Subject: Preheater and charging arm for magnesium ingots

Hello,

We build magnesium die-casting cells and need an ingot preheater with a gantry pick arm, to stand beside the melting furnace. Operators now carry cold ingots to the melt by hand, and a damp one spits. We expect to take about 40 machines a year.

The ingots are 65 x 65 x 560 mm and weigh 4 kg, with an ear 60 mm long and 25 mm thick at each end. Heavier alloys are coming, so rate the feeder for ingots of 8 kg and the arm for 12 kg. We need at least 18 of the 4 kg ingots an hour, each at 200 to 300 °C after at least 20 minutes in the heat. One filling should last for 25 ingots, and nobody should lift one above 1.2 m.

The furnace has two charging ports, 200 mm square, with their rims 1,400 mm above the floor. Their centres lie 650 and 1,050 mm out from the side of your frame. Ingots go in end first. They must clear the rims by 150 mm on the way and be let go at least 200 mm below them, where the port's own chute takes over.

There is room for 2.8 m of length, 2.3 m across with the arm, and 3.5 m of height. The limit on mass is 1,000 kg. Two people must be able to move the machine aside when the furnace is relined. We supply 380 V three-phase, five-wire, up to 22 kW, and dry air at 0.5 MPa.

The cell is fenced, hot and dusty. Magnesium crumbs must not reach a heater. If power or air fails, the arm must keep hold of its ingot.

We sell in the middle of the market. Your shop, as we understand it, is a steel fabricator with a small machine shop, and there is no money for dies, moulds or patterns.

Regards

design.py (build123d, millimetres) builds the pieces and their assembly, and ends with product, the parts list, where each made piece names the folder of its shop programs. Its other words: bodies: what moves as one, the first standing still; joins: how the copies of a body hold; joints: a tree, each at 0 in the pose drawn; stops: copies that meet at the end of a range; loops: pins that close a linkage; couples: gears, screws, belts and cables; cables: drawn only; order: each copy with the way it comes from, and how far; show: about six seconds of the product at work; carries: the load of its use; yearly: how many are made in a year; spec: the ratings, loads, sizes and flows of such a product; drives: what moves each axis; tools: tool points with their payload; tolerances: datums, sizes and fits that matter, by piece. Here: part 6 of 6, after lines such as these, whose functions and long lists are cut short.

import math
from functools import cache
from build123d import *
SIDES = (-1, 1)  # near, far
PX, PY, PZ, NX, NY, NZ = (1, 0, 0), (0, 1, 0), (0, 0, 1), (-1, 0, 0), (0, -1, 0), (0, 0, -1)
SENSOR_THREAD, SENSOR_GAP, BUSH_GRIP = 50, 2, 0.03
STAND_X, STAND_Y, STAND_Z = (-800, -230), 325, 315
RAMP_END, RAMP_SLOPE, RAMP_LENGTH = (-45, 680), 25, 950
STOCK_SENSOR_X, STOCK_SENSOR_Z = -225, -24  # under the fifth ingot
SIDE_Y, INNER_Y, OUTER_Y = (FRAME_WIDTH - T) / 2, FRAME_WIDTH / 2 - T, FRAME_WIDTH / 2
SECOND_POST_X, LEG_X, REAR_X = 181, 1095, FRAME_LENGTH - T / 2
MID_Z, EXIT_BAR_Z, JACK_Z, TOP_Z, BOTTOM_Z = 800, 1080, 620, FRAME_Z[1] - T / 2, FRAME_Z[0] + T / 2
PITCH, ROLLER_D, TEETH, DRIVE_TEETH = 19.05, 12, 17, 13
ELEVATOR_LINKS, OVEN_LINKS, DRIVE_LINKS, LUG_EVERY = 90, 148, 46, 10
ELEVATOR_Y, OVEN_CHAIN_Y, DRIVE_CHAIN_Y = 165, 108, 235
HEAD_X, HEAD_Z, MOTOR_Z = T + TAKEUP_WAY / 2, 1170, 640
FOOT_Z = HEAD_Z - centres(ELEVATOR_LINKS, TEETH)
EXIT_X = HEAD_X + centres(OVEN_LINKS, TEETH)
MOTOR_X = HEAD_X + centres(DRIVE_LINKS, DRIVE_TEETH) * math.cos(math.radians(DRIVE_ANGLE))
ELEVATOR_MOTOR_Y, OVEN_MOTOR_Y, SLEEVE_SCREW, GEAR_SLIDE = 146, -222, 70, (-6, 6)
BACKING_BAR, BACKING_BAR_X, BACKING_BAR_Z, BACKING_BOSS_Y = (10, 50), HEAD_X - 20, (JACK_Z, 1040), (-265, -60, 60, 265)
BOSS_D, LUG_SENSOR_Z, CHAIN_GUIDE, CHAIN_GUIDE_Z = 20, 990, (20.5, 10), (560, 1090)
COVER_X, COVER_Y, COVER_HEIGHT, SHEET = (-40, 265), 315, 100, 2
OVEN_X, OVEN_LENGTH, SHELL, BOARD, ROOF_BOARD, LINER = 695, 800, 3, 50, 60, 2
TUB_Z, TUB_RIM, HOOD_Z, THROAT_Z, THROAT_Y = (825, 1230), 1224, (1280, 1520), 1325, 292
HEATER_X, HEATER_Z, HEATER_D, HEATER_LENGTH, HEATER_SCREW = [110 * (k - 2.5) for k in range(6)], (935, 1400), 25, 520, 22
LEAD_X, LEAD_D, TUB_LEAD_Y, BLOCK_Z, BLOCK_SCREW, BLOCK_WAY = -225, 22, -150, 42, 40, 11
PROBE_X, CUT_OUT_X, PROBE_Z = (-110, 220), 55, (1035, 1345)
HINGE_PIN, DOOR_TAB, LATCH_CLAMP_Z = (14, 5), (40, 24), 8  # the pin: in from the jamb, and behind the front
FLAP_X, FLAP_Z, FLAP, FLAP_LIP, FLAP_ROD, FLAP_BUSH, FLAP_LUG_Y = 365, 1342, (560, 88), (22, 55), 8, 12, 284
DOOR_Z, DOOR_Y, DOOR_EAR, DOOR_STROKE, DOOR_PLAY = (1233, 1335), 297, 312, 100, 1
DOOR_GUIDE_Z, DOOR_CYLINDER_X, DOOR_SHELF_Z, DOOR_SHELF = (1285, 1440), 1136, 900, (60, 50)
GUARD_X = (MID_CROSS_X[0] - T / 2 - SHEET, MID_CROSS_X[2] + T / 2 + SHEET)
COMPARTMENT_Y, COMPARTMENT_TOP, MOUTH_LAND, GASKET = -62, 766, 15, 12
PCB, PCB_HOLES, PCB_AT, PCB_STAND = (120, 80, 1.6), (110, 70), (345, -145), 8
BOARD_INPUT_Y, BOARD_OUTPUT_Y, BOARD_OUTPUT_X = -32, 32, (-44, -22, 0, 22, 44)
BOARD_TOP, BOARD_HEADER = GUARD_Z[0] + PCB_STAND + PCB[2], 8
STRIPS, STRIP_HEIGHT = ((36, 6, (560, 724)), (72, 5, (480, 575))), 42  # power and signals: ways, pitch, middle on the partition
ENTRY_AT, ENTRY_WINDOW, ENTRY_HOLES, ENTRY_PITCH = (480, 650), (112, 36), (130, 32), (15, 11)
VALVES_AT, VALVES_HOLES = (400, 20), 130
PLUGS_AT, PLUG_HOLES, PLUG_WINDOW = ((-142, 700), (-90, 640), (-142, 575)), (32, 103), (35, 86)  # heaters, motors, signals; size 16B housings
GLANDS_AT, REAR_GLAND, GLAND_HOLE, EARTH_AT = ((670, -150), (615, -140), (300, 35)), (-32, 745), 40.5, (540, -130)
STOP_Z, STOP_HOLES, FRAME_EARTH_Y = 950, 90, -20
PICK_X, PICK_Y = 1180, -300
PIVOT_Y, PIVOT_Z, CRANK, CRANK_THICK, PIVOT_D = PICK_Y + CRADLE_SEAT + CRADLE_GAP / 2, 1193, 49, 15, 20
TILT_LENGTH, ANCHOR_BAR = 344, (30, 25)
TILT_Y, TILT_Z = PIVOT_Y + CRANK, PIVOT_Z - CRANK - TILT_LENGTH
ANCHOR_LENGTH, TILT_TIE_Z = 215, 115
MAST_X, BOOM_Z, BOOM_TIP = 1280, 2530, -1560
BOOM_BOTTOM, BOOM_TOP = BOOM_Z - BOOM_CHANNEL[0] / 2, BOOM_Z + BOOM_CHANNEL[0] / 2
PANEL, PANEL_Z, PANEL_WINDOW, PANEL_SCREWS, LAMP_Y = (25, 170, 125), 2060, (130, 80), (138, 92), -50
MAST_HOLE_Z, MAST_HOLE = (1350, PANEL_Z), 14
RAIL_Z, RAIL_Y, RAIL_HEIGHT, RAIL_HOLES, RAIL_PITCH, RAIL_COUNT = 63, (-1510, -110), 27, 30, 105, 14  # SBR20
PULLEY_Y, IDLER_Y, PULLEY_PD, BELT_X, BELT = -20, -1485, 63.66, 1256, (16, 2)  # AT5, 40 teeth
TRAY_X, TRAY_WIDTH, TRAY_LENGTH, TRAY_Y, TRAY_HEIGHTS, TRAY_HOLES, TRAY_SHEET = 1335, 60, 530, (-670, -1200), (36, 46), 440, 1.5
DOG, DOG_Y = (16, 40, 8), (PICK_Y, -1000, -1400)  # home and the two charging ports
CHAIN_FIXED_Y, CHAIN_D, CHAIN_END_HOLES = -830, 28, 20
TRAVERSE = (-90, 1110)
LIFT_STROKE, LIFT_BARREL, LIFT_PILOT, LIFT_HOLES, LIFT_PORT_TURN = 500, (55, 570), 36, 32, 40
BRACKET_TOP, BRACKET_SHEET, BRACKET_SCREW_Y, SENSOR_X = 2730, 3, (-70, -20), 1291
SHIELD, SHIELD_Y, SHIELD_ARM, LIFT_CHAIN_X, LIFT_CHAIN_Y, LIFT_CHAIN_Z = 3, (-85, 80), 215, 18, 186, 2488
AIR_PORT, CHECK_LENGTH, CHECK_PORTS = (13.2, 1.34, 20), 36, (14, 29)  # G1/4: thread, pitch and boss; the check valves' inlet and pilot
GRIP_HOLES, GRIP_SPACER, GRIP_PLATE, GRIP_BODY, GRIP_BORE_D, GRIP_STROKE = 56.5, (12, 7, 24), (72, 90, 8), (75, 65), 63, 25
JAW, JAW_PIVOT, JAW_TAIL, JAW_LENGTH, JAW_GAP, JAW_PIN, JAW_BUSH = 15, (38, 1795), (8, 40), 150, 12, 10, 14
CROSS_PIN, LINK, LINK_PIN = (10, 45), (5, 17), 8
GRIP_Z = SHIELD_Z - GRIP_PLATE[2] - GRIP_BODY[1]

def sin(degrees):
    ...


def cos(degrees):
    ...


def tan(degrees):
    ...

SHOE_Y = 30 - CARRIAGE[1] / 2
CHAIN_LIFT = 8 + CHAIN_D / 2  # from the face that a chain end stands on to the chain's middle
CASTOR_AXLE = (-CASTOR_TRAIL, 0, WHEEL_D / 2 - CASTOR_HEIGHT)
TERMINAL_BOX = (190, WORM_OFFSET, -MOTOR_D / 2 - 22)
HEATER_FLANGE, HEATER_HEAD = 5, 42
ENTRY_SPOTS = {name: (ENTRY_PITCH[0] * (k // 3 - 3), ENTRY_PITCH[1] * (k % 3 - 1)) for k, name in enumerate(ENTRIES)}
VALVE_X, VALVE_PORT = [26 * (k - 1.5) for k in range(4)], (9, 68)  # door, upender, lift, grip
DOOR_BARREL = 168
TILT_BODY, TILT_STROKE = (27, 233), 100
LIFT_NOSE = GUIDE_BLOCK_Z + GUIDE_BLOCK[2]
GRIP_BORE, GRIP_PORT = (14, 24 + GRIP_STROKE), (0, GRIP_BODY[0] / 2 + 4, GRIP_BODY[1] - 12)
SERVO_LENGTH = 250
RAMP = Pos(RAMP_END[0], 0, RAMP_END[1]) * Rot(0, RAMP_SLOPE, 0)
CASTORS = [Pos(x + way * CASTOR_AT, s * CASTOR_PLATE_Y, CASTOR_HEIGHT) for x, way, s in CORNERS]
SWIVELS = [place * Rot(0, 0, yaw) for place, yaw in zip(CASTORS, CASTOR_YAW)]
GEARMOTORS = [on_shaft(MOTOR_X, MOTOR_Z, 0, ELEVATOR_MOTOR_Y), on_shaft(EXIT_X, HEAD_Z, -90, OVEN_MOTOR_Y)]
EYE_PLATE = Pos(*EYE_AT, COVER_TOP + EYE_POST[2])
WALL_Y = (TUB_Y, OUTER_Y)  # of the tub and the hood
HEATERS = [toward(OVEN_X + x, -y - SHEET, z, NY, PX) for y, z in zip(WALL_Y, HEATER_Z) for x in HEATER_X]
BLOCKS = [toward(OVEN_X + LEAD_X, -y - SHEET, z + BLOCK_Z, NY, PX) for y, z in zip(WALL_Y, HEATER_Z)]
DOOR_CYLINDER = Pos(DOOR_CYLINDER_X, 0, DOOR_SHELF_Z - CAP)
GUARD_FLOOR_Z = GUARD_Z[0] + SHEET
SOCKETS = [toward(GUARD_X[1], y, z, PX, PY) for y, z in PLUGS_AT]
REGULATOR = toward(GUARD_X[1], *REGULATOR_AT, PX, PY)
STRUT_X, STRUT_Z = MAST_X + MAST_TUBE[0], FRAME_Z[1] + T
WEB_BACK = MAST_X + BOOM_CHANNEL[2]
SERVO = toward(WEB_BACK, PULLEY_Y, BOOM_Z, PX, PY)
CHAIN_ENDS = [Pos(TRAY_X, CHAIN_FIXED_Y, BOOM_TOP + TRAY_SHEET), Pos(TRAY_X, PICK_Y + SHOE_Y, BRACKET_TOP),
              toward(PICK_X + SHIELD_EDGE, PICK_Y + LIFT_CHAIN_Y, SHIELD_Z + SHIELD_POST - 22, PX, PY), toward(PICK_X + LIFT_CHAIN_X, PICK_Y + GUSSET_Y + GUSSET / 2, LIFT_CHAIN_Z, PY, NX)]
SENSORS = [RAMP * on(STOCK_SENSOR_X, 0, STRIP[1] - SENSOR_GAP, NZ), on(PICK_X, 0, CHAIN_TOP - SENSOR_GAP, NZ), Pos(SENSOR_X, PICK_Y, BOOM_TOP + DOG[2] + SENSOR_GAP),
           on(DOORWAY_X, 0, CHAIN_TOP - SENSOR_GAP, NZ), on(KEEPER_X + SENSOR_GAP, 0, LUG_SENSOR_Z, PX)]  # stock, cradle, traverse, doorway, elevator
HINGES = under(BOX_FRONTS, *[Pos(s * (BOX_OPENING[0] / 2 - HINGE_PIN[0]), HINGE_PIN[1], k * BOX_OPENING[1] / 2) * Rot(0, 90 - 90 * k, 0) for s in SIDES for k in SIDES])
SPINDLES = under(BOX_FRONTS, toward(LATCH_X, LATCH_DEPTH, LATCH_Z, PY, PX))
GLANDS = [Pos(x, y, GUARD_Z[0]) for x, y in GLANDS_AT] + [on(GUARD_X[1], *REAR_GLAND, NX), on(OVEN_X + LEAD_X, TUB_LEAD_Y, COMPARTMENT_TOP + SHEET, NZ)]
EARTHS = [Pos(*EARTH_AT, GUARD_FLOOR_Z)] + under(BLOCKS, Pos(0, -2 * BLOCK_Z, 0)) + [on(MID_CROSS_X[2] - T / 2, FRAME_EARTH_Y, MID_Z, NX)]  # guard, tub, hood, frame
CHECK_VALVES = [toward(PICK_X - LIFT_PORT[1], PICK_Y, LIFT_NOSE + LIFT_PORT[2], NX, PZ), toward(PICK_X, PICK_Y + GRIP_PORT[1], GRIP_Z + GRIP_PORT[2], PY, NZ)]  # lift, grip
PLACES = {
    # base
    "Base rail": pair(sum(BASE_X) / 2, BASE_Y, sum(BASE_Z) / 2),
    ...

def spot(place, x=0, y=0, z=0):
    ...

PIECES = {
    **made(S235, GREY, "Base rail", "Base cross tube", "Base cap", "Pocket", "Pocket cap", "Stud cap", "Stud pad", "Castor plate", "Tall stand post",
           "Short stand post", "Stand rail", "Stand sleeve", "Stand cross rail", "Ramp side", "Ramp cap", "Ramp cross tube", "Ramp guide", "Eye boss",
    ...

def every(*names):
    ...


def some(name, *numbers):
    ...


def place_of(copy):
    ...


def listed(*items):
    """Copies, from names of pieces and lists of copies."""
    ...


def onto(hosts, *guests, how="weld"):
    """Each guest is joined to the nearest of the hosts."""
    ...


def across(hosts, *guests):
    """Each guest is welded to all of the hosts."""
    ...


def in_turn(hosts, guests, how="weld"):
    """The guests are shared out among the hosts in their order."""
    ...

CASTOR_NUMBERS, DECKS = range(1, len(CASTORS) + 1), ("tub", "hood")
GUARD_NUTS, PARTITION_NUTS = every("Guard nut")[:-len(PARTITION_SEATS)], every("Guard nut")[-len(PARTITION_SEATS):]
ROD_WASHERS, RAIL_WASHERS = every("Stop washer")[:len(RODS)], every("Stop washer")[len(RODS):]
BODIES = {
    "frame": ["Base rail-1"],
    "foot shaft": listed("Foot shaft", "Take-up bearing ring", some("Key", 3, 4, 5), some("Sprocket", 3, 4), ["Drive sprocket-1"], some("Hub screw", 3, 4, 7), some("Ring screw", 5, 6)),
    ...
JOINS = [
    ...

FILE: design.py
    *across("Boom", "Boom cap", "Mast post", "Brace", "Switch dog", "Tension tab"), *across(["Mast post-1"], "Brace", "Panel case"), *across("Panel case", "Panel end"),
    *in_turn("Panel case", "Display nut", "press"), *in_turn(["Mast post-1"], "Mast grommet", "snap"),
    *in_turn(every("Guide block", "Upper guide block"), "Lift bushing", "glue"),  # retaining compound
    *onto("Idler pulley", "Idler outer ring", how="press"),
    *[[cheek, pin, "press"] for cheek in every("Grip cheek") for pin in every("Jaw pin")], *in_turn("Jaw", "Jaw bush", "press"),
    *in_turn("Jaw", "Shoe pin", "press"), *[[f"Jaw shoe-{k + i}", f"Shoe pin-{k + j}", "press"] for k in (1, 3) for i in (0, 1) for j in (0, 1)],
    *[[f"Toggle link-{k + i}", f"Link pin-{k + j}", "press"] for k in (1, 3) for i in (0, 1) for j in (0, 1)],
]


def joint(name, kind, base, at, axis, moves=None, **more):
    return {"name": name, "type": kind, "on": base, "moves": moves or name, "at": list(at), "axis": list(axis), **more}


def finger(s, y, z=0):
    return [PICK_X, PICK_Y + s * y, JAW_PIVOT[1] + z]


def box_joints(k, deck):
    """The doors open until their faces meet the jambs."""
    swing = [0, round(2 * math.degrees(math.atan2(HINGE_PIN[0], HINGE_PIN[1] + SHEET)) - 0.3, 1)]
    return [joint(f"{deck} latch door", "hinge", "frame", spot(HINGES[4 * k - 4]), NZ, range=swing, holds_by="hand"),
            joint(f"{deck} plain door", "hinge", "frame", spot(HINGES[4 * k - 1]), PZ, range=swing, holds_by="hand", after={f"{deck} latch door": 90}),
            joint(f"{deck} cam", "hinge", f"{deck} latch door", spot(SPINDLES[k - 1]), NY, range=[0, 90], holds_by=[f"Latch spindle-{k}", f"Door latch-{k}"])]


HANDS = dict(zip(SIDES, ("near", "far")))
JOINTS = [
    *[joint(f"castor {k} fork", "hinge", "frame", spot(CASTORS[k - 1]), PZ) for k in CASTOR_NUMBERS],
    *[joint(f"castor {k} wheel", "hinge", f"castor {k} fork", spot(SWIVELS[k - 1], *CASTOR_AXLE), PY) for k in CASTOR_NUMBERS],
    *[hinge for k, deck in enumerate(DECKS, 1) for hinge in box_joints(k, deck)],
    joint("elevator", "hinge", "frame", (HEAD_X, 0, FOOT_Z), PY, "foot shaft"),
    joint("head shaft", "hinge", "frame", (HEAD_X, 0, HEAD_Z), PY),
    joint("motor shaft", "hinge", "frame", (MOTOR_X, ELEVATOR_MOTOR_Y, MOTOR_Z), PY),
    joint("conveyor", "hinge", "frame", (EXIT_X, 0, HEAD_Z), PY, "conveyor shaft"),
    *[joint(f"{hand} idler", "hinge", "frame", (HEAD_X, s * OVEN_CHAIN_Y, HEAD_Z), PY) for s, hand in HANDS.items()],
    joint("flap", "hinge", "frame", (FLAP_X, 0, FLAP_Z), NY, slack=True),
    joint("door", "slide", "frame", (DOOR_CYLINDER_X, 0, DOOR_SHELF_Z), PZ, range=[0, DOOR_STROKE]),
    joint("upender", "hinge", "frame", (PICK_X, PIVOT_Y, PIVOT_Z), PX, "cradle", range=[0, 90]),
    joint("upender barrel", "hinge", "frame", (PICK_X, TILT_Y, TILT_Z), PX),
    joint("upender rod", "slide", "upender barrel", (PICK_X, TILT_Y, TILT_Z + TILT_BODY[1]), PZ, range=[0, 2 * CRANK]),
    joint("drive pulley", "hinge", "frame", (BELT_X, PULLEY_Y, BOOM_Z), PX),
    joint("idler pulley", "hinge", "frame", (BELT_X, IDLER_Y, BOOM_Z), PX),
    joint("traverse", "slide", "frame", (MAST_X - RAIL_HEIGHT, PICK_Y, BOOM_Z), NY, "carriage", range=list(TRAVERSE)),
    joint("lift", "slide", "carriage", (PICK_X, PICK_Y, LIFT_NOSE), PZ, "arm", range=[0, LIFT_STROKE]),
    joint("grip", "slide", "arm", (PICK_X, PICK_Y, GRIP_Z), PZ, "grip rod", range=[0, GRIP_STROKE]),
    *[joint(f"{hand} link", "hinge", "grip rod", finger(s, *CROSS_PIN), PX) for s, hand in HANDS.items()],
    *[joint(f"{hand} jaw", "hinge", "arm", finger(s, JAW_PIVOT[0]), PX) for s, hand in HANDS.items()],
]
LOOPS = [{"between": ["upender rod", "cradle"], "at": [PICK_X, TILT_Y, TILT_Z + TILT_LENGTH], "axis": list(PX)},
         *[{"between": [f"{hand} link", f"{hand} jaw"], "at": finger(s, JAW_PIVOT[0] + JAW_TAIL[0], JAW_TAIL[1]), "axis": list(PX)} for s, hand in HANDS.items()]]
STOPS = [{"joint": "traverse", "at": TRAVERSE[0], "between": ["Rail block-3", "Buffer-3"]}, {"joint": "traverse", "at": TRAVERSE[1], "between": ["Rail block-1", "Buffer-1"]},
         *[{"joint": name, "at": at, "between": [f"{ram} rod-1", f"{ram} cylinder-1"]}
           for name, ram, ends in (("door", "Door", (0, DOOR_STROKE)), ("upender rod", "Upender", (2 * CRANK,)), ("grip", "Grip", (0, GRIP_STROKE)), ("lift", "Lift", (0,))) for at in ends],
         {"joint": "upender rod", "at": 0, "between": ["Cradle fork-2", "Rest screw-1"]},
         {"joint": "lift", "at": LIFT_STROKE, "between": ["Lift rod-1", "Lift cylinder cap-1"]}]
COUPLES = [
    {"follows": "motor shaft", "drive": "elevator", "between": ["Drive sprocket-2", "Drive sprocket-1"], "belt": "Drive chain-1"},
    *[{"follows": "head shaft", "drive": "elevator", "between": some("Sprocket", k, k + 2), "belt": f"{hand.title()} elevator chain-1"} for k, hand in enumerate(HANDS.values(), 1)],
    *[{"follows": f"{hand} idler", "drive": "conveyor", "between": [f"Idler sprocket-{k}", f"Sprocket-{4 + k}"], "belt": f"Oven chain-{k}"} for k, hand in enumerate(HANDS.values(), 1)],
    {"follows": "drive pulley", "drive": "traverse", "ratio": 360 / (math.pi * PULLEY_PD), "between": ["Drive pulley-1", "Belt block-1"], "belt": "Belt-1"},
    {"follows": "idler pulley", "drive": "drive pulley", "between": ["Idler pulley-1", "Drive pulley-1"], "belt": "Belt-1"},
]
# Gearmotors: 3.75 N m x 200 x 0.55 efficiency is over 400 N m; the worm is rated 160. Feeding takes about 30.
# The elevator's limiter slips at 80, which a jammed lug's pins bear at 300 MPa; the conveyor's, whose ingots only lie on the chains, at 240.
# Servo: 1.27 N m x 10 x 0.9 on a 63.66 pulley; the driver limits its peak to the 680 N that the twelve clamped belt teeth bear.
# Air at 0.5 MPa. The toggle links turn the grip cylinder's 1560 N into 660 N a jaw on a 25 mm ear, and 240 N on one that comes 65 mm wide.
DRIVES = [
    {"joint": "elevator", "by": ["Gearmotor-1", "Gearmotor sleeve-1"], "rated": 80, "peak": 80, "speed": 42, "brake": True},
    {"joint": "conveyor", "by": ["Gearmotor-2", "Gearmotor sleeve-2"], "rated": 160, "peak": 240, "speed": 42, "brake": True},
    {"joint": "door", "by": ["Door cylinder-1", "Door rod-1"], "rated": 200, "peak": 245, "speed": 200},
    {"joint": "upender", "by": ["Upender cylinder-1", "Upender rod-1"], "rated": 40, "peak": 48, "speed": 45},
    {"joint": "traverse", "by": ["Servo-1", "Servo shaft-1"], "rated": 360, "peak": 680, "speed": 400, "brake": True},
    {"joint": "lift", "by": ["Lift cylinder-1", "Lift rod-1"], "rated": 825, "peak": 825, "speed": 250},
    {"joint": "grip", "by": ["Grip cylinder-1", "Grip rod-1"], "rated": 1400, "peak": 1560, "speed": 50},
]


# ---------------------------------------------------------------- order of assembly

def put(way, travel, *items, **more):
    return [{"put": listed(*items), "from": [round(v, 4) for v in way], "travel": travel, **more}]


def singly(steps):
    return [{**step, "put": [copy]} for step in steps for copy in step["put"]]


def sorted_by(way_of, travel, items):
    ways = {}
    for copy in listed(*items):
        ways.setdefault(tuple(round(v, 4) + 0 for v in way_of(copy)), []).append(copy)
    return [step for way, copies in ways.items() for step in put(way, travel, copies)]


def axially(travel, *items, axis=PZ):
    """Each copy comes along an axis of its own."""
    return sorted_by(lambda copy: (place_of(copy) * Pos(*axis)).position - place_of(copy).position, travel, items)


def inward(travel, *items, way=1):
    """Each copy comes from its own side of the machine, or with way -1 from the middle."""
    return sorted_by(lambda copy: (0, way * math.copysign(1, place_of(copy).position.Y), 0), travel, items)


def by_path(path, *items):
    return [{"put": listed(*items), "path": [list(move) for move in path]}]


def threaded(*items):
    return [{"put": [copy], "in_place": "threaded"} for copy in listed(*items)]


def group(name, way, travel, first, *steps):
    inner = [{"put": [first]}] + [step for part in steps for step in part]
    return [{"group": name, "steps": inner}] + (put(way, travel, [f"@{name}"]) if travel else by_path(way, [f"@{name}"]))


def copy_of(k, *names):
    return [f"{name}-{k}" for name in names]


def frame_side(k):
    out = (0, SIDES[k - 1], 0)
    return [*put(NX, 60, copy_of(k, "Front post")), *put(PX, 60, copy_of(k, "Rear post")), *put(PZ, 60, copy_of(k, "Second post", "Lower leg")),
            *put(out, 60, copy_of(k, "Jack block")), *put(out, 60, some("Take-up guide", 2 * k - 1, 2 * k)), *put(out, 60, copy_of(k, "Mid rail")),
            *put(PZ, 60, copy_of(k, "Upper leg")), *put(out, 60, copy_of(k, "Exit bar")), *put(out, 60, copy_of(k, "Top rail", "Mast seat")),
            *put(PX, 20, copy_of(k, "Frame cap")), *put(out, 30, copy_of(k, "Head plate", "Exit plate")), *put(out, 30, copy_of(k, "Jack tab")),
            *put((0, -out[1], 0), 100, copy_of(k, "Stud lug"))]


def mast_side(k):
    return [*put(PX, 60, copy_of(k, "Mast foot")), *put(PX, 20, copy_of(k + 2, "Frame cap")), *put((0, SIDES[k - 1], 0), 60, copy_of(k, "Strut belly")),
            *put(NY, 30, copy_of(2 * k - 1, "Strut side")), *put(PY, 30, copy_of(2 * k, "Strut side")),
            *put(PX, 60, copy_of(k, "Strut back")), *put((0, SIDES[k - 1], 0), 30, copy_of(k, "Mast plate"))]


def terminal_box(k):
    return group(f"box {k}", NY, 120, f"Box shell-{k}", axially(30, some("Box end", 2 * k - 1, 2 * k)),
                 group(f"box front {k}", NY, 30, f"Box front-{k}", put(PY, 20, some("Door tab", 3 * k - 2, 3 * k - 1)),
                       *[put(PY, 20, copy_of(n, "Door hinge", "Hinge leaf")) for n in range(4 * k - 3, 4 * k + 1)]))


def box_doors(k):
    return [*group(f"plain door {k}", NY, 30, f"Plain door-{k}", put(PY, 10, [f"Door tab-{3 * k}"])),
            *group(f"latch door {k}", NY, 40, f"Latch door-{k}", put(NY, 40, copy_of(k, "Door latch", "Latch spindle")), put(PY, 30, copy_of(k, "Latch bracket", "Latch cam")),
                   put(PY, 12, copy_of(k, "Latch screw", "Cam screw")))]


def stand_sleeves(k):
    return put(PZ, 50, some("Stand sleeve", 2 * k - 1, 2 * k))


def sensor(k):
    return [*axially(70, copy_of(k, "Proximity switch")), *axially(50, copy_of(k, "Sensor nut")), *axially(50, copy_of(k + len(SENSORS), "Sensor nut"))]


def bearing_unit(name, k):
    return copy_of(k, name, f"{name} ring")


RAMP_UP = (sin(RAMP_SLOPE), 0, cos(RAMP_SLOPE))
BASE_STEPS = [
    {"put": ["Base rail-1"]}, *put(PY, 100, "Base cross tube"), *put(PY, 100, ["Base rail-2"]), *axially(20, "Base cap"), *inward(100, "Pocket"),
    *put(PZ, 30, "Pocket cap", "Stud cap", "Stud pad"), *put(NZ, 30, "Castor plate"),
    *[step for k in CASTOR_NUMBERS for step in put(NZ, 30, copy_of(k, "Castor top", "Castor fork", "Castor wheel"))],
    *[step for name, drop in (("Castor washer", 2), ("Castor screw", 17)) for k, s in enumerate(SIDES) for step in by_path([(0, 0, -drop), (0, 150 * s, 0)], every(name)[k::2])],
    *put(NZ, 120, "Levelling foot"), *put(PZ, 110, "Foot nut", "Magazine stud", "Front stud", "Rear stud"), *put(PZ, 400, "Lower stud nut"),
]
FRAME_STEPS = group(
    "main frame", PZ, 400, "Bottom rail-1", frame_side(1), put(PY, 100, "Cross rail", "Guard rail", "Lower backing bar", "Upper backing bar"),
    group("stud rail", PY, 100, "Stud rail-1", put(PZ, 60, "Frame sleeve")),
    group("far side", PY, 100, "Bottom rail-2", frame_side(2)), put(NZ, 60, "Motor plate", "Torque plate"), put(NY, 60, "Motor rib"), put(NY, 230, "Anchor tube"), put(NY, 20, ["Frame cap-5"]),
    put(PZ, 30, "Anchor lug"), put(PZ, 200, "Cradle arm"), put(NX, 100, "Chain guide"), put(NX, 100, "Chain keeper"),
    axially(12, ["Earth stud-4"])) + put(PZ, 200, some("Upper stud nut", 5, 7)) + put(PZ, 320, some("Upper stud nut", 6, 8))
TUB_STEPS = group(
    "tub", PZ, 600, "Tub shell-1", axially(30, "Tub end", axis=NX), put(PX, 30, "Door bracket"), put(PZ, 420, "Tub floor board"), put(NY, 10, "Hatch nut"),
    put(PY, 20, ["Heater plate-1"]), by_path([(0, 10, 0), (0, 0, 400)], "Tub heater board"), by_path([(0, -10, 0), (0, 0, 400)], "Tub probe board"), put(PZ, 400, "Tub end board"),
    group("tub liner", PZ, 400, "Tub liner-1", axially(60, "Tub liner end", axis=NX), group("heater screen", PZ, 400, "Heater screen-1", put(PZ, 20, "Tray runner")),
          put(PZ, 220, "Eave"), put(PZ, 30, "Oven guide")),
    put(PX, 900, "Return rail"), group("wear rails", PZ, 60, "Rail tie-1", put(PZ, 30, "Wear rail")), sensor(2), sensor(4), put(NZ, 20, ["Grommet-3"]),
    put(NZ, 60, "Door cylinder", "Door rod"), put(PZ, 60, "Nose nut"), put(PZ, 30, ["Door rod nut-1"]),
    group("door", [(0, 0, 15), (250, 0, 0)], 0, "Exit door-1", group("door pan", PX, 30, "Door pan-1", put(NX, 20, "Door board"))), put(PZ, 20, ["Door rod nut-2"])) + [
    *put(NX, 1100, "Rim board"), *put(PZ, 20, "Hood seal"),
    *put(PY, 560, "Crumb tray"), *group("hatch", PY, 100, "Hatch-1", put(NY, 20, "Hatch plug")), *axially(10, "Hatch screw"),
]


def keyed_aside(k, hub, shift):
    return [{**axially(12, [f"Key-{k}"], axis=PY)[0], "aside": {hub: [0, shift, 0]}}]


CONVEYOR_STEPS = [
    *[step for k, s in enumerate(SIDES, 1) for step in by_path([(0, -45 * s, 0), (0, 0, 300)], some("Nut bar", 2 * k - 1, 2 * k))],
    *put(PX, 260, copy_of(2, "Gearmotor", "Gearmotor sleeve")), *axially(10, some("Gearmotor washer", 5, 6, 7, 8)), *axially(22, some("Gearmotor bolt", 5, 6, 7, 8)),
    *put(PZ, 180, some("Sprocket", 5, 6)),
    *group("conveyor shaft", NY, 800, "Conveyor shaft-1", axially(12, some("Key", 6, 7, 8), axis=PY)),
]
ELEVATOR_STEPS = [
    *put(PZ, 180, some("Sprocket", 1, 2), "Collar"), *put(PZ, 180, "Idler sprocket"), *put(NY, 800, "Head shaft"), *keyed_aside(1, "Sprocket-2", 40), *keyed_aside(2, "Sprocket-1", -40),
    *[step for k in range(1, 5) for step in put((0, SIDES[(k - 1) % 2], 0), 50, bearing_unit("Flange bearing", k))], *axially(10, "Bearing washer"), *axially(26, "Bearing bolt"),
    *axially(36, "Exit bearing bolt"), *[step for k in (1, 2) for step in group(f"exit jack {k}", NX, 50, f"Exit jack screw-{k}", put(PX, 30, [f"Exit jack nut-{k}"]))],
    *[step for k, s in enumerate(SIDES, 1) for step in by_path([(0, 0, -62), (0, s * 80, 0)], bearing_unit("Take-up bearing", k))],
    *put(NX, 200, some("Sprocket", 3, 4), ["Drive sprocket-1"]), *put(NY, 720, "Foot shaft"),
    *keyed_aside(3, "Sprocket-4", -45), *keyed_aside(4, "Sprocket-3", -40), *keyed_aside(5, "Drive sprocket-1", 36), *put(PZ, 170, "Jack nut"), *put(PZ, 170, "Jack screw"),
    *put(PY, 320, copy_of(1, "Gearmotor", "Gearmotor sleeve")), *axially(10, some("Gearmotor washer", 1, 2, 3, 4)), *axially(22, some("Gearmotor bolt", 1, 2, 3, 4)),
    *group("motor shaft", PY, 300, "Motor shaft-1", axially(12, some("Key", 9, 10), axis=PY)), *put(PY, 140, ["Drive sprocket-2"]),
    *axially(22, "Hub screw"), *singly(axially(10, "Collar screw", "Ring screw")),
]
CHAIN_STEPS = [
    *threaded("Drive chain", "Oven chain", "Near elevator chain", "Far elevator chain"), *singly(inward(16, "Lug")), *singly(axially(8, "Lug nut")),
    *group("centre backing", NX, 220, "Centre backing-1", put(PX, 20, some("Backing boss", 3, 4, 5, 6))),
    *[step for k, s in enumerate(SIDES, 1) for step in group(f"side backing {k}", NX, 220, f"Side backing-{k}", put((0, s, 0), 20, [f"Guide cheek-{k}"]),
                                                             put(PX, 20, some("Backing boss", 6 * k - 5, 6 * k - 4)))],
    *[step for k, z in enumerate(BACKING_BAR_Z) for step in by_path([(32, 0, 0), (0, 0, MID_Z - z), (0, -700, 0)], every("Backing bolt")[k::2])],
    *put(PY, 100, "Guard cover"), *put(NY, 100, "Guard front"),
    *[step for k, (y, x) in enumerate((y, x) for y in SIDES for x in SIDES) for step in by_path([(10 * x, 0, 0), (0, 300 * y, 0)], some("Guard cover screw", 2 * k + 1, 2 * k + 2))],
    *put(NX, 80, ["Proximity switch-5"]), *put(PX, 70, ["Sensor nut-5"]),
]
MAGAZINE_STEPS = group(
    "magazine", PZ, 400, "Stand rail-1", stand_sleeves(1), put(NY, 60, copy_of(1, "Tall stand post", "Short stand post")), put(PY, 60, "Stand cross rail"),
    put(PY, 60, copy_of(2, "Tall stand post", "Short stand post")), group("far stand rail", PZ, 60, "Stand rail-2", stand_sleeves(2)),
    put(RAMP_UP, 100, "Ramp side"), put(RAMP_UP, 100, "Ramp cross tube"),
    axially(20, "Ramp cap"), put(RAMP_UP, 60, "Ramp guide", "Sensor tab"), inward(40, "Eye boss"), put(RAMP_UP, 30, "Slide strip", some("Eye bolt", 1, 2)), axially(20, "Strip screw"),
    sensor(1)) + singly(put(PZ, 310, some("Upper stud nut", 1, 2, 3, 4)))
UPENDER_STEPS = [
    *group("rest screw", PZ, 30, "Rest screw-1", put(NZ, 30, "Rest nut")),
    *group("cradle", PZ, 300, "Cradle hub-1", put(NX, 70, "Cradle crank"), put(PX, 30, "Cradle back"), put(PX, 100, "Cradle fork"), put(NX, 30, "Cradle foot"), axially(30, "Cradle bush")),
    *put(PX, 150, "Cradle pin"), *axially(14, "Cradle pin screw"), *by_path([(0, 80, 0), (150, 0, 0), (0, 0, 600)], "Upender cylinder", "Upender rod"),
    *by_path([(90, 0, 0), (0, 0, -330)], "Anchor bolt"), *by_path([(80, 0, 0), (0, 0, 300)], "Clevis bolt"), *axially(18, "Anchor nut"), *axially(20, "Clevis nut"),
    {"put": ["Cable tie-1"], "in_place": "tied"},
]
HOOD_STEPS = group(
    "hood", PZ, 100, "Hood shell-1", axially(30, "Hood entry end", "Hood exit end", axis=NX), put(NX, 10, "Steady nut"), put(PZ, 30, "Lifting bar"), put(PZ, 40, "Lifting boss"),
    axially(20, "Lifting bar cap"), put(PX, 30, "Door spacer"),
    put(PX, 30, "Door keeper"), put(NZ, 260, "Hood roof board"), put(PY, 20, ["Heater plate-2"]), by_path([(0, 10, 0), (0, 0, -200)], "Hood heater board"),
    put(NZ, 200, "Hood probe board"), put(NZ, 200, "Hood end board"),
    group("hood liner", NZ, 200, "Hood liner-1", axially(60, "Hood liner end", axis=NX), put(NZ, 200, "Heater guard"),
          group("flap", NZ, 160, "Flap rod-1", put(NZ, 20, "Flap"), inward(20, "Flap bush"), inward(20, "Flap lug"))),
    axially(25, some("Eye bolt", 3, 4, 5, 6), "Conduit elbow"))
OVEN_STEPS = [
    *[step for k in range(1, 5) for step in axially(40, copy_of(k, "Toggle latch", "Toggle keeper"))],
    *put(PX, 30, "Ingot steady"), *axially(10, "Steady screw"), *terminal_box(1), *terminal_box(2), *axially(560, "Heater"), *axially(100, "Terminal block"),
    *axially(18, "Heater screw", "Terminal block screw", some("Earth stud", 2, 3), some("Grommet", 1, 2)), *axially(120, "Cut-out"),
    *box_doors(1), *box_doors(2), *axially(120, "Thermocouple"),
    *group("top cover", PZ, 120, "Top cover-1", put(PZ, 20, "Eye post"), group("photo eye", PZ, 60, "Eye plate-1", put(NZ, 20, "Photo eye")), put(PZ, 60, "Eye plate screw"),
           put(NZ, 20, "Eye plate nut")),
    *axially(12, "Cover screw"),
]
GUARD_STEPS = [
    *group("drive guard", [(0, 0, -45), (0, -700, 0)], 0, "Drive guard-1", axially(10, GUARD_NUTS), put(NZ, 20, "Board standoff"),
           group("partition", PZ, 340, "Partition-1", axially(10, PARTITION_NUTS)), put(NY, 30, "Mouth frame"), axially(20, "Conduit gland", axis=NZ),
           by_path([(0, 0, 20), (0, -150, 0)], "Valve board"), by_path([(0, 0, 30), (0, -150, 0)], "Board screw", ["Earth stud-1"]), put(NZ, 12, "Earth nut"),
           put(NY, 160, "Terminal strip", "Signal strip", "Entry plate"), put(PZ, 30, "Valve manifold"), put(PX, 40, "Supply socket", "Signal socket", "Air regulator"),
           axially(12, "Fitting screw"), put(NY, 10, "Lid gasket")),
    *by_path([(-12, 0, 0), (0, 0, 60), (0, -700, 0)], some("Guard screw", 1, 2)), *by_path([(150, 0, 0), (0, 0, -60), (0, -700, 0)], some("Guard screw", 3, 4)),
    *put(PY, 20, "Emergency stop"), *axially(12, "Stop screw"),
]
GANTRY_STEPS = [
    *group("gantry", PZ, 120, "Mast post-1", mast_side(1), put(PZ, 30, "Boom"), group("far mast", NZ, 30, "Mast post-2", mast_side(2)), put(NX, 60, "Brace"), put(PZ, 20, "Switch dog"),
           axially(20, "Boom cap"),
           put(PX, 30, "Tension tab"), put(NY, 30, "Panel case"), put(PX, 10, "Display nut"), put(NY, 30, "Panel end")),
    *axially(40, "Mast bolt"), *axially(10, "Mast grommet"), *put(NX, 40, "Alarm display", "Alarm lamp"), *axially(10, "Display screw"), *put(NX, 40, "Rail"), *axially(14, "Rail screw"), *put(PZ, 30, ["Inner tray-1"]), *put(PZ, 30, ["Outer tray-1"]),
    *axially(10, "Tray screw"), *put(PZ, 50, ["Chain end-1"]), *axially(14, some("Chain end screw", 1, 2)),
]


def finger_steps(k):
    links, pins = some("Toggle link", 2 * k - 1, 2 * k), some("Link pin", 2 * k - 1, 2 * k)
    shoes, dowels = some("Jaw shoe", 2 * k - 1, 2 * k), some("Shoe pin", 2 * k - 1, 2 * k)
    return [*group(f"jaw {k}", NZ, 60, f"Jaw-{k}", put(PX, 30, [f"Jaw bush-{k}"]), axially(20, shoes[:1], axis=NX), axially(20, shoes[1:], axis=PX), put(PX, 50, dowels)),
            *axially(20, links[:1], axis=NX), *axially(20, links[1:], axis=PX), *put(PX, 30, pins)]


ARM_STEPS = group(
    "carriage", NY, 1500, "Carriage plate-1",
    put(PX, 30, "Rail block"), axially(22, "Rail block screw"),
    group("guide block", NX, 30, "Guide block-1", put(PZ, 40, some("Lift bushing", 1, 2, 3, 4))), group("upper block", NX, 30, "Upper guide block-1", put(PZ, 40, some("Lift bushing", 5, 6, 7, 8))),
    axially(22, "Guide block screw"), put(PZ, 620, "Lift cylinder", "Lift cylinder cap", "Lift rod"), axially(60, "Lift cylinder screw"), axially(12, ["Check valve-1"]),
    put(NX, 110, "Gusset"), axially(22, "Gusset side screw", "Gusset back screw"), put(PY, 30, ["Chain end-4"]), axially(14, some("Chain end screw", 7, 8)),
    put(PX, 30, "Belt block"), axially(60, "Belt block screw"),
    put(PZ, 30, "Chain bracket"), axially(14, "Chain bracket screw"), sensor(3), put(PZ, 30, ["Chain end-2"]),
    axially(14, some("Chain end screw", 3, 4)), axially(8, some("Chain end nut", 1, 2)),
    group("lift plate", NZ, 680, "Lift plate-1", put(PZ, 20, "Floating joint"), put(PZ, 20, "Guide rod"), axially(32, "Guide rod screw")),
    put(PZ, 20, ROD_WASHERS), axially(22, "Stop washer screw"),
    [{"group": "gripper", "steps": [{"put": every("Grip cylinder", "Grip rod")}, *put(NZ, 50, "Grip head"), *put(NZ, 30, "Crosshead"), *finger_steps(1), *finger_steps(2),
                                    *put(NX, 30, ["Grip cheek-1"]), *put(PX, 30, ["Grip cheek-2"]), *axially(27, "Cheek screw"), *put(PX, 50, "Jaw pin"), *axially(12, ["Check valve-2"]),
                                    *put(PZ, 20, "Grip plate"), *put(PZ, 20, "Heat shield"), *put(PX, 30, ["Chain end-3"]), *axially(14, some("Chain end screw", 5, 6)),
                                    *axially(8, some("Chain end nut", 3, 4)), *put(PZ, 20, "Grip spacer")]}],
    put(NZ, 30, ["@gripper"]), singly(by_path([(0, 0, 130), (-120, 0, 0)], "Grip screw")))
TRAVERSE_STEPS = [
    *axially(14, "Buffer"), *axially(14, RAIL_WASHERS), *axially(30, "Buffer screw"),
    *put(PX, 100, "Servo", "Servo shaft"), *axially(18, "Servo screw"), *put(NX, 40, "Drive pulley"), *axially(10, "Pulley screw"),
    *group("idler mount", PX, 100, "Idler plate-1", put(NX, 20, "Idler stud"), axially(22, "Idler stud screw")), *put(NX, 20, "Slot nut"), *axially(28, "Idler plate screw"),
    *axially(36, "Tension screw"),
    *group("idler", NX, 40, "Idler pulley-1", put(NX, 30, copy_of(2, "Idler inner ring", "Idler outer ring")), put(NX, 30, copy_of(1, "Idler inner ring", "Idler outer ring"))),
    *put(NX, 20, "Idler washer"), *axially(14, "Idler screw"), *threaded("Belt"), *by_path([(0, 30, 0), (0, 0, 2), (-100, 0, 0)], "Belt clamp"),
    *by_path([(0, 0, -22), (0, 40, 0), (-200, 0, 0)], "Belt clamp screw"),
]
ORDER = (BASE_STEPS + FRAME_STEPS + TUB_STEPS + UPENDER_STEPS + CONVEYOR_STEPS + ELEVATOR_STEPS + GUARD_STEPS + CHAIN_STEPS + MAGAZINE_STEPS + HOOD_STEPS
         + OVEN_STEPS + GANTRY_STEPS + ARM_STEPS + TRAVERSE_STEPS)


# ---------------------------------------------------------------- cables and hoses

def route(radius, *stops, body="frame"):
    """Straight runs with round corners. A name among the stops changes the body that they ride on."""
    marks = []
    for stop in stops:
        if isinstance(stop, str):
            body = stop
        else:
            marks.append((body, Vector(*stop)))
    ways = [(b - a).normalized() for (_, a), (_, b) in zip(marks, marks[1:])]
    points = [(*marks[0], ways[0])]
    for (body, corner), before, after in zip(marks[1:], ways, ways[1:]):
        cut = radius * tan(before.get_angle(after) / 2)
        points += [(body, corner - before * cut, before), (body, corner + after * cut, after)]
    return points + [(*marks[-1], ways[-1])]


def cable(d, *parts, finish="black rubber"):
    points = [point for part in parts for point in part]
    points = points[:1] + [point for before, point in zip(points, points[1:]) if (point[1] - before[1]).length > 1]
    return {"d": d, "finish": finish, "through": [[body, [round(v, 1) for v in at], [round(v, 3) for v in way]] for body, at, way in points]}


# The ways that each cable's cores take on the power strip and on the signal strip, in their order
WAYS = ({"tub": 6, "hood": 6, "servo": 6, "elevator": 8, "conveyor": 8, "guard earth": 1, "frame earth": 1},
        {"board": 7, **{f"probe {k}": 2 for k in range(6)}, "encoder": 6, "traverse": 3, "lift": 4, "grip": 3, "stop": 4,
         "stock": 3, "lug": 3, "eye": 3, "cradle": 3, "doorway": 3, "door": 3, "upender": 3, "display": 4, "dump": 2})

TERMINALS = {name: (x + pitch * (sum(list(runs.values())[:k]) + (count - ways) / 2), COMPARTMENT_Y - STRIP_HEIGHT, z)
             for runs, (ways, pitch, (x, z)) in zip(WAYS, STRIPS) for k, (name, count) in enumerate(runs.items())}


def valve_port(k, s):
    return (VALVES_AT[0] + VALVE_X[k], VALVES_AT[1] + s * VALVE_PORT[0], GUARD_FLOOR_Z + VALVE_PORT[1])


MOUTHS = [spot(gland, z=-30) for gland in GLANDS]
FAN_Y, DRIVE_SIDE_Y, UNDER_Z, CONDUIT_X, CONDUIT_Y, BEND = -140, REAR_GLAND[0], 370, 325, 425, 24
CHAIN_Z = (BOOM_TOP + TRAY_SHEET + CHAIN_LIFT, BRACKET_TOP + CHAIN_LIFT)
CHAIN_LOOP_Y, LIFT_LOOP_Z, RISER = -1005, 1850, (1215, 373)
SHOE, HANGER = (TRAY_X, PICK_Y + SHOE_Y + 20, CHAIN_Z[1]), spot(CHAIN_ENDS[3], z=CHAIN_LIFT)[:2]
ARM_END = spot(CHAIN_ENDS[2], y=20, z=CHAIN_LIFT)
ELBOW = spot(PLACES["Conduit elbow"][0], z=24)

# Black conduits from the glands, each under 40 % full: up the far post to the boom, and past the hatch over the hood
TO_RISER = route(102, MOUTHS[0], (*MOUTHS[0][:2], UNDER_Z), (RISER[0], 200, UNDER_Z), (*RISER, UNDER_Z), (*RISER, 800))
TO_BOOM = TO_RISER + route(102, (*RISER, 800), (*RISER, 1420), (TRAY_X, RISER[1], 1750), (TRAY_X, RISER[1], 2250), (TRAY_X, 412, CHAIN_Z[0] + 40), (TRAY_X, 200, CHAIN_Z[0]), (TRAY_X, 150, CHAIN_Z[0]))
ALONG_BOOM = TO_BOOM + route(BEND, (TRAY_X, 150, CHAIN_Z[0]), (TRAY_X, CHAIN_FIXED_Y + 45, CHAIN_Z[0]))
TO_FAR_WALL = route(100, MOUTHS[1], (*MOUTHS[1][:2], UNDER_Z), (CONDUIT_X, CONDUIT_Y, UNDER_Z), (CONDUIT_X, CONDUIT_Y, 900))
TO_HOOD = TO_FAR_WALL + route(100, (CONDUIT_X, CONDUIT_Y, 900), (CONDUIT_X, CONDUIT_Y, 1100), (ELBOW[0], CONDUIT_Y, 1270), (ELBOW[0], CONDUIT_Y, 1315))
OVER_HOOD = TO_HOOD + route(100, (ELBOW[0], CONDUIT_Y, 1315), (ELBOW[0], CONDUIT_Y, ELBOW[2]), (ELBOW[0], ELBOW[1] + 30, ELBOW[2]))
BOOM_CHAIN = route(54, (TRAY_X, CHAIN_FIXED_Y - 20, CHAIN_Z[0]), *[(TRAY_X, CHAIN_LOOP_Y, z) for z in CHAIN_Z], "carriage", (TRAY_X, SHOE[1] - 40, SHOE[2]))
OVER_CARRIAGE = route(66, SHOE, (TRAY_X, SHOE[1] + 36, SHOE[2]), (*HANGER, SHOE[2]), (*HANGER, 2660), body="carriage")
TO_HANGER = OVER_CARRIAGE + route(BEND, (*HANGER, 2660), (*HANGER, LIFT_CHAIN_Z + 20), body="carriage")
LIFT_CHAIN = route(42, (*HANGER, LIFT_CHAIN_Z - 20), (*HANGER, 2430), "arm", (*HANGER, LIFT_LOOP_Z), (*ARM_END[:2], LIFT_LOOP_Z), (*ARM_END[:2], ARM_END[2] - 40), body="carriage")
TO_CARRIAGE = ALONG_BOOM + BOOM_CHAIN
TO_ARM = TO_CARRIAGE + TO_HANGER + LIFT_CHAIN
ARM_DROP = (PICK_X - 52, ARM_END[1])


def off_strip(name, y=FAN_Y):
    x, _, z = TERMINALS[name]
    return [TERMINALS[name], (x, y, z)]


def entry(name, *levels):
    """Points on the line of a hole of the entry plate."""
    return [(ENTRY_AT[0] + ENTRY_SPOTS[name][0], y, ENTRY_AT[1] + ENTRY_SPOTS[name][1]) for y in levels]


def to_drive_side(name):
    return off_strip(name) + entry(name, FAN_Y, DRIVE_SIDE_Y)


def through_floor(k, *stops):
    """Out of the compartment into the riser (0) or the far wall's conduit (1)."""
    return route(BEND, *stops, (*MOUTHS[k][:2], stops[-1][2]), MOUTHS[k])


def to_riser(name):
    return through_floor(0, *off_strip(name))


def hose_to_riser(k, s):
    (x, y, z), way = valve_port(k, s), entry(f"hose {2 * k - 4 + (s > 0)}", DRIVE_SIDE_Y, FAN_Y)
    return through_floor(0, (x, y, z), (x, y, way[0][2]), *way)


def off_valve(k, s):
    return [valve_port(k, s), (*valve_port(k, s)[:2], 660)]


def off_carriage(*stops):
    return route(BEND, SHOE, (TRAY_X, SHOE[1] + 30, SHOE[2]), *stops, body="carriage")


def off_arm(z, *stops):
    return route(BEND, ARM_END, (*ARM_END[:2], ARM_END[2] + 26), (*ARM_DROP, ARM_END[2] + 26), (*ARM_DROP, z), *stops, body="arm")


def to_rear(inside, x, *stops, radius=BEND):
    return route(radius, *inside, (660, *REAR_GLAND), (x, *REAR_GLAND), *stops)


def to_front(name, z, *stops):
    return route(BEND, *to_drive_side(name), (*MOUTHS[2][:2], 620), (*MOUTHS[2][:2], z), *stops)


def to_probe(k):
    """The two thermocouples and the cut-out of the tub, then those of the hood."""
    deck, x = k // 3, OVEN_X + (*PROBE_X, CUT_OUT_X)[k % 3]
    conduit, y, z = (TO_FAR_WALL, TO_HOOD)[deck], WALL_Y[deck] + 36, PROBE_Z[deck]
    start, low = tuple(conduit[-1][1]), z - 14 * (k % 3 == 2)
    return through_floor(1, *off_strip(f"probe {k}")) + conduit + route(12, start, (*start[:2], low), (x, CONDUIT_Y, low), (x, y, low))


def check_port(k, pilot, out=0):
    return spot(CHECK_VALVES[k], 0, 22 + out, CHECK_PORTS[pilot])


def to_lift_check(pilot):
    return OVER_CARRIAGE + route(BEND, (*HANGER, 2660), (*HANGER, 2640), (PICK_X - 40, PICK_Y + 160, 2590), check_port(0, pilot, 80), check_port(0, pilot), body="carriage")


def valve_lead(k):
    """The coils of door, upender, lift down, lift up and grip."""
    x, y, top = VALVES_AT[0] + VALVE_X[(0, 1, 2, 2, 3)[k]], VALVES_AT[1] + (45 if k == 3 else -45), GUARD_FLOOR_Z + 58
    plug = (PCB_AT[0] + BOARD_OUTPUT_X[k], PCB_AT[1] + BOARD_OUTPUT_Y)
    way = entry(f"coil {k}", plug[1], VALVES_AT[1] - 45)
    return cable(4, route(12, (*plug, BOARD_TOP), (*plug, way[0][2]), *way, (x, *way[1][1:]), *[(x, y, top + 35)] * (k == 3), (x, y, top)))


def into_box(k):
    """From the lead way in the wall's board to the underside of the terminal block."""
    x, y, z = OVEN_X + LEAD_X, -WALL_Y[k], HEATER_Z[k]
    return [(x, y + SHELL + BOARD / 2 + 5, z), (x, y - 20, z), (x, y - 20, z + BLOCK_Z - 10)]


def block_way(k, way, z):
    return spot(BLOCKS[k], BLOCK_WAY * (way - 2.5), 0, z)


def heater_lead(k, s):
    """The block's ways are earth, three lives that five heaters share, a live for the last heater, and neutral."""
    way, z = (1, 2, 3, 1, 2, 4)[k % 6] if s > 0 else 5, 56 + 3 * (k % 6)
    return cable(2.5, route(10, block_way(k // 6, way, 26), block_way(k // 6, way, z), spot(HEATERS[k], 7 * s, 0, z), spot(HEATERS[k], 7 * s, 0, HEATER_HEAD)), finish=BRAID)


OPENING_PORT = [(PICK_X, PICK_Y + GRIP_BODY[0] / 2 + out, GRIP_Z + 10) for out in (45, 12)]
TOP_PORT = [spot(PLACES["Lift cylinder cap"][0], x, 0, 9) for x in (60, LIFT_BARREL[0] / 2 + 8)]
MOTOR_BOXES = [spot(GEARMOTORS[0], TERMINAL_BOX[0], TERMINAL_BOX[1] - 42, TERMINAL_BOX[2]), spot(GEARMOTORS[1], TERMINAL_BOX[0] + 42, *TERMINAL_BOX[1:])]
TAILS = [[spot(place, z=z) for z in (SENSOR_THREAD + 45, SENSOR_THREAD + 9)] for place in SENSORS]
RAMP_EDGE = [spot(RAMP, x, STAND_Y + 27, -89) for x in (-125, STOCK_SENSOR_X)]
EYE = spot(EYE_PLATE, 17, 0, -17)
TUB_LEAD = [(OVEN_X + LEAD_X, y, TUB_Z[0] + 25) for y in (TUB_LEAD_Y, into_box(0)[0][1])]
DOOR_PORTS = [spot(DOOR_CYLINDER, 0, 24, z) for z in (14 - DOOR_BARREL, -14)]
GREEN_YELLOW, HOSE, BRAID = "#7aa52a plastic", "#1c2226 plastic", "glass fibre"

# The control cabinet (63 A main breaker, residual-current relay, PLC, contactors, solid-state relays, servo driver, 24 V supply) stands apart and plugs into three sockets.
# Every core has a pole and a terminal of its own (WAYS). Rails:
#   Heater socket, 380 V three-phase, 27 A: twelve 1.5 kW heaters in star, behind the heater contactor. The zones are five heaters in the tub, five in the hood,
#     and the last of each: 7.5, 7.5 and 3 kW. Each box gets four lives, neutral and earth, 2.5 mm2 all the way from the cabinet. Each of the eight lives has
#     its own relay and 16 A fuse there and feeds two heaters at most, 13.6 A; a box has two heaters on each phase, so its neutral carries no more.
#   Motor socket, 380 V three-phase, 2 x 1.6 A, through motor breakers and reversing contactors: the two geared motors with brake and thermal protector, eight cores each
#     and the servo driver's 220 V output, 2.8 A and 8.4 A peak: the traverse motor and its brake, six cores
#   Signal socket, 24 V, 2 A, fused: valve board and its five coils, dump valve, five proximity switches, nine reed switches, alarm display, stop button;
#     also the screened encoder cable, and four type K thermocouples for the three zone controllers and the limiter. The tub's lie just over the crumb tray and hold it under 350 C.
#   The limiter and the two cut-outs lie in series with the heater contactor's coil, so each of them drops all eight lives.
# Both channels of the stop button go to the safety relay, which drops the heater and motor contactors, the servo's torque and the dump valve;
# with the air let off, the pilot check valves hold lift and grip where they are. Chains and belt run open, so the machine stands inside the cell's fence.
# Air at 0.5 MPa: regulator, manifold, two hoses to each of door, upender, lift and grip; from the carriage on they are PTFE in a steel braid and fire sleeve.
# Lift and grip have their check valves on the cylinders' own ports. The lift's 5/3 valve vents both lines at rest, so it stops and holds at any height.
CABLES = [
    cable(34, ALONG_BOOM), cable(28, OVER_HOOD), cable(26, BOOM_CHAIN), cable(22, TO_HANGER), cable(26, LIFT_CHAIN),
    cable(25, route(BEND, MOUTHS[4], (*MOUTHS[4][:2], TUB_Z[0] - 2))),
    # sockets and earth
    *[cable(10, route(30, spot(socket, z=-20), *[spot(socket, z=-60)] * (name == "elevator"), *off_strip(name, y)[::-1]))
      for socket, name, y in zip(SOCKETS, ("hood", "elevator", "stop"), (PLUGS_AT[0][0], -170, PLUGS_AT[2][0]))],
    cable(4, route(16, *off_strip("guard earth"), (*EARTH_AT, STRIPS[0][2][1]), spot(EARTHS[0], z=12)), finish=GREEN_YELLOW),
    *[cable(3, route(12, block_way(k, 0, 26), block_way(k, 0, 44), spot(EARTHS[k + 1], z=44), spot(EARTHS[k + 1], z=12)), finish=GREEN_YELLOW) for k in range(2)],
    cable(4, route(16, *to_drive_side("frame earth"), spot(EARTHS[3], z=150), spot(EARTHS[3], z=12)), finish=GREEN_YELLOW),
    # heaters, thermocouples and cut-outs
    cable(6.5, route(20, *off_strip("tub", TUB_LEAD_Y), *TUB_LEAD, *into_box(0)), finish=BRAID),
    cable(6.5, through_floor(1, *off_strip("hood")), OVER_HOOD, route(26, (ELBOW[0], ELBOW[1] + 30, ELBOW[2]), ELBOW, *into_box(1)), finish=BRAID),
    *[heater_lead(k, s) for k in range(len(HEATERS)) for s in SIDES],
    *[cable(3, to_probe(k)) for k in range(6)],
    # motors
    cable(9, route(27, *to_drive_side("elevator"), (MOTOR_BOXES[0][0], 40, 600), (*MOTOR_BOXES[0][:2], 600), MOTOR_BOXES[0])),
    cable(9, to_rear(to_drive_side("conveyor"), 1300, (*MOTOR_BOXES[1][:2], REAR_GLAND[1]), MOTOR_BOXES[1], radius=27)),
    *[cable(6, to_riser(name), TO_BOOM, route(BEND, (TRAY_X, 150, CHAIN_Z[0]), (TRAY_X, 90, CHAIN_Z[0]), (WEB_BACK + x, PULLEY_Y, CHAIN_Z[0]), spot(SERVO, 0, 44, x)))
      for name, x in (("servo", 150), ("encoder", SERVO_LENGTH - 15))],
    # sensors, stop button and alarm display
    cable(4, to_front("stock", 258, (100, 300, 258), (*RAMP_EDGE[0][:2], 258), *RAMP_EDGE, *TAILS[0])),
    cable(4, to_rear(to_drive_side("cradle"), PICK_X - 40, (PICK_X, 0, REAR_GLAND[1]), TAILS[1][1])),
    cable(4, to_riser("traverse"), TO_CARRIAGE, off_carriage((SENSOR_X, PICK_Y, SHOE[2]), TAILS[2][1])),
    cable(4, to_rear(to_drive_side("doorway"), PICK_X - 40, (PICK_X, 0, REAR_GLAND[1]), (PICK_X, 0, TAILS[3][0][2]), *TAILS[3])),
    cable(4, to_front("lug", 440, (235, 0, 440), (235, 0, LUG_SENSOR_Z), TAILS[4][1])),
    cable(4, to_front("eye", 440, (MOUTHS[2][0], 375, 440), (235, 375, 440), (235, 375, EYE[2]), (235, *EYE[1:]), EYE)),
    cable(4, to_riser("lift"), TO_CARRIAGE, off_carriage((PICK_X + 70, PICK_Y, SHOE[2]), (PICK_X + LIFT_BARREL[0] / 2, PICK_Y, SHOE[2]))),
    cable(4, to_riser("grip"), TO_ARM, off_arm(GRIP_Z + 32, (ARM_DROP[0] - 14, PICK_Y, GRIP_Z + 32), (PICK_X - GRIP_BODY[0] / 2, PICK_Y, GRIP_Z + 32))),
    cable(4, to_rear(to_drive_side("door"), 1060, (DOOR_CYLINDER_X, -60, REAR_GLAND[1]), *[spot(DOOR_CYLINDER, 0, y, -DOOR_BARREL / 2) for y in (-60, -14)])),
    cable(4, to_rear(to_drive_side("upender"), PICK_X, "upender barrel", (PICK_X, REAR_GLAND[0], TILT_Z + 70), *[(PICK_X, TILT_Y + 34, TILT_Z + z) for z in (70, TILT_TIE_Z + 60)])),
    cable(5, to_riser("stop"), TO_RISER, route(BEND, (*RISER, 800), (*RISER, 860), (REAR_X, RISER[1], 860), (REAR_X, RISER[1], STOP_Z - 35))),
    cable(6, to_rear(to_drive_side("display"), 1135, (1135, REAR_GLAND[0], 840), (1135, -288, 840), (1256, -288, 840), (1256, -288, 1240), (1256, -SIDE_Y, 1290), (1256, -SIDE_Y, MAST_HOLE_Z[0]),
                     (1315, -SIDE_Y, MAST_HOLE_Z[0]), (1315, -SIDE_Y, PANEL_Z), (1378, -SIDE_Y, PANEL_Z), (1378, -400, PANEL_Z), (STRUT_X - 5, -400, PANEL_Z)), finish="grey plastic"),
    # valve board and air
    cable(6, route(18, *off_strip("board", PCB_AT[1] + BOARD_INPUT_Y / 2), (PCB_AT[0], PCB_AT[1] + BOARD_INPUT_Y, STRIPS[1][2][1] - 25), (PCB_AT[0], PCB_AT[1] + BOARD_INPUT_Y, BOARD_TOP + BOARD_HEADER))),
    *[valve_lead(k) for k in range(len(BOARD_OUTPUT_X))],
    cable(4, to_rear(to_drive_side("dump"), GUARD_X[1] + 90, spot(REGULATOR, -39, 0, 90), spot(REGULATOR, -39, 0, 48), radius=16)),
    cable(8, route(32, spot(REGULATOR, z=-14), spot(REGULATOR, z=-110), (610, VALVES_AT[1], GUARD_FLOOR_Z + 17), (VALVES_AT[0] + 60, VALVES_AT[1], GUARD_FLOOR_Z + 17)), finish=HOSE),
    *[cable(6, to_rear(off_valve(0, s), 960, (1060, 90, DOOR_PORTS[0][2]), *[(x, 90, z) for x, _, z in DOOR_PORTS[:k + 1]], DOOR_PORTS[k]), finish=HOSE) for k, s in enumerate(SIDES)],
    *[cable(6, to_rear(off_valve(1, s), PICK_X, "upender barrel", (PICK_X, REAR_GLAND[0], TILT_Z + z), (PICK_X, TILT_Y + 44, TILT_Z + z)), finish=HOSE)
      for s, z in zip(SIDES, (TILT_BODY[0] + 16, TILT_BODY[1] - 16))],
    cable(6, hose_to_riser(2, -1), TO_CARRIAGE, off_carriage((*TOP_PORT[0][:2], SHOE[2]), *TOP_PORT), finish=HOSE),
    cable(6, hose_to_riser(2, 1), TO_CARRIAGE, to_lift_check(0), finish=HOSE),
    cable(6, hose_to_riser(3, -1), TO_ARM, off_arm(OPENING_PORT[0][2], *OPENING_PORT), finish=HOSE),
    cable(6, hose_to_riser(3, 1), TO_ARM, off_arm(GRIP_Z + GRIP_PORT[2], check_port(1, 0, 30), check_port(1, 0)), finish=HOSE),
    # the check valves' pilot lines, teed off the opposite hoses: the lift's at the boom chain's moving end, the grip's at the other port
    cable(4, to_lift_check(1), finish=HOSE),
    cable(4, route(12, *OPENING_PORT[::-1], (*check_port(1, 1, 30)[:2], OPENING_PORT[0][2]), check_port(1, 1, 30), check_port(1, 1), body="arm"), finish=HOSE),
]

# Ingots lie 80 apart on the conveyor. It runs 130 to bring the first against the cradle's back, and the cradle lifts it off.
# Then it backs until the doorway sensor is clear and 25 more, about 50 whatever the chains' slack, and only then the door shuts.
# Nine are in the heat at a time, so 25 minutes each gives 21 an hour; ramp, elevator and conveyor hold 30 together.
CONVEYOR_TURN = 360 / (TEETH * PITCH)  # degrees a mm
product = {
    "name": "Magnesium ingot preheater with gantry pick arm",
    "yearly": 40,
    "pieces": PIECES,
    "bodies": BODIES,
    "joins": JOINS,
    "joints": JOINTS,
    "stops": STOPS,
    "loops": LOOPS,
    "couples": COUPLES,
    "drives": DRIVES,
    "tools": [{"on": "Jaw-1", "at": finger(0, 0, 20 - JAW_LENGTH), "payload_kg": 12}],
    "cables": CABLES,
    "order": ORDER,
    # Each jaw is clamped between its two shoes, teeth flush, and both pin holes are reamed through the three; they then stay a set.
    "tolerances": {"together": [["Jaw", "Jaw shoe"]]},
    "show": [
        {"move": {"door": DOOR_STROKE, "lift": 300, "grip": GRIP_STROKE}, "seconds": 0.6},
        {"move": {"conveyor": 130 * CONVEYOR_TURN}, "seconds": 0.5},
        {"move": {"upender": 90}, "seconds": 0.7},
        {"move": {"lift": 0, "conveyor": 80 * CONVEYOR_TURN}, "seconds": 0.5},
        {"move": {"grip": 8, "door": 0}, "seconds": 0.3},
        {"move": {"lift": LIFT_STROKE}, "seconds": 0.7},
        {"move": {"traverse": PICK_Y - DOG_Y[2], "upender": 0, "elevator": 360 * LUG_EVERY / TEETH}, "seconds": 1.4},
        {"move": {"lift": 0}, "seconds": 0.8},
        {"move": {"grip": GRIP_STROKE}, "seconds": 0.4},
        {"move": {"lift": LIFT_STROKE, "traverse": 0}, "seconds": 1.4},
    ],
    "carries": [{"on": every("Slide strip"), "newtons": 900}, {"on": every("Wear rail"), "newtons": 1100}],  # rated for ingots of twice the weight
    "spec": {
        "grams": 900000,
        "volts": 380,
        "watts": 19700,
        "hot": {heater: 650 for heater in every("Heater")},  # the sheaths at full power, 4.3 W a cm2; the air is held at 280
        "loads": [{"on": "Jaw-1", "newtons": 120, "way": list(NZ)}],
    },
}
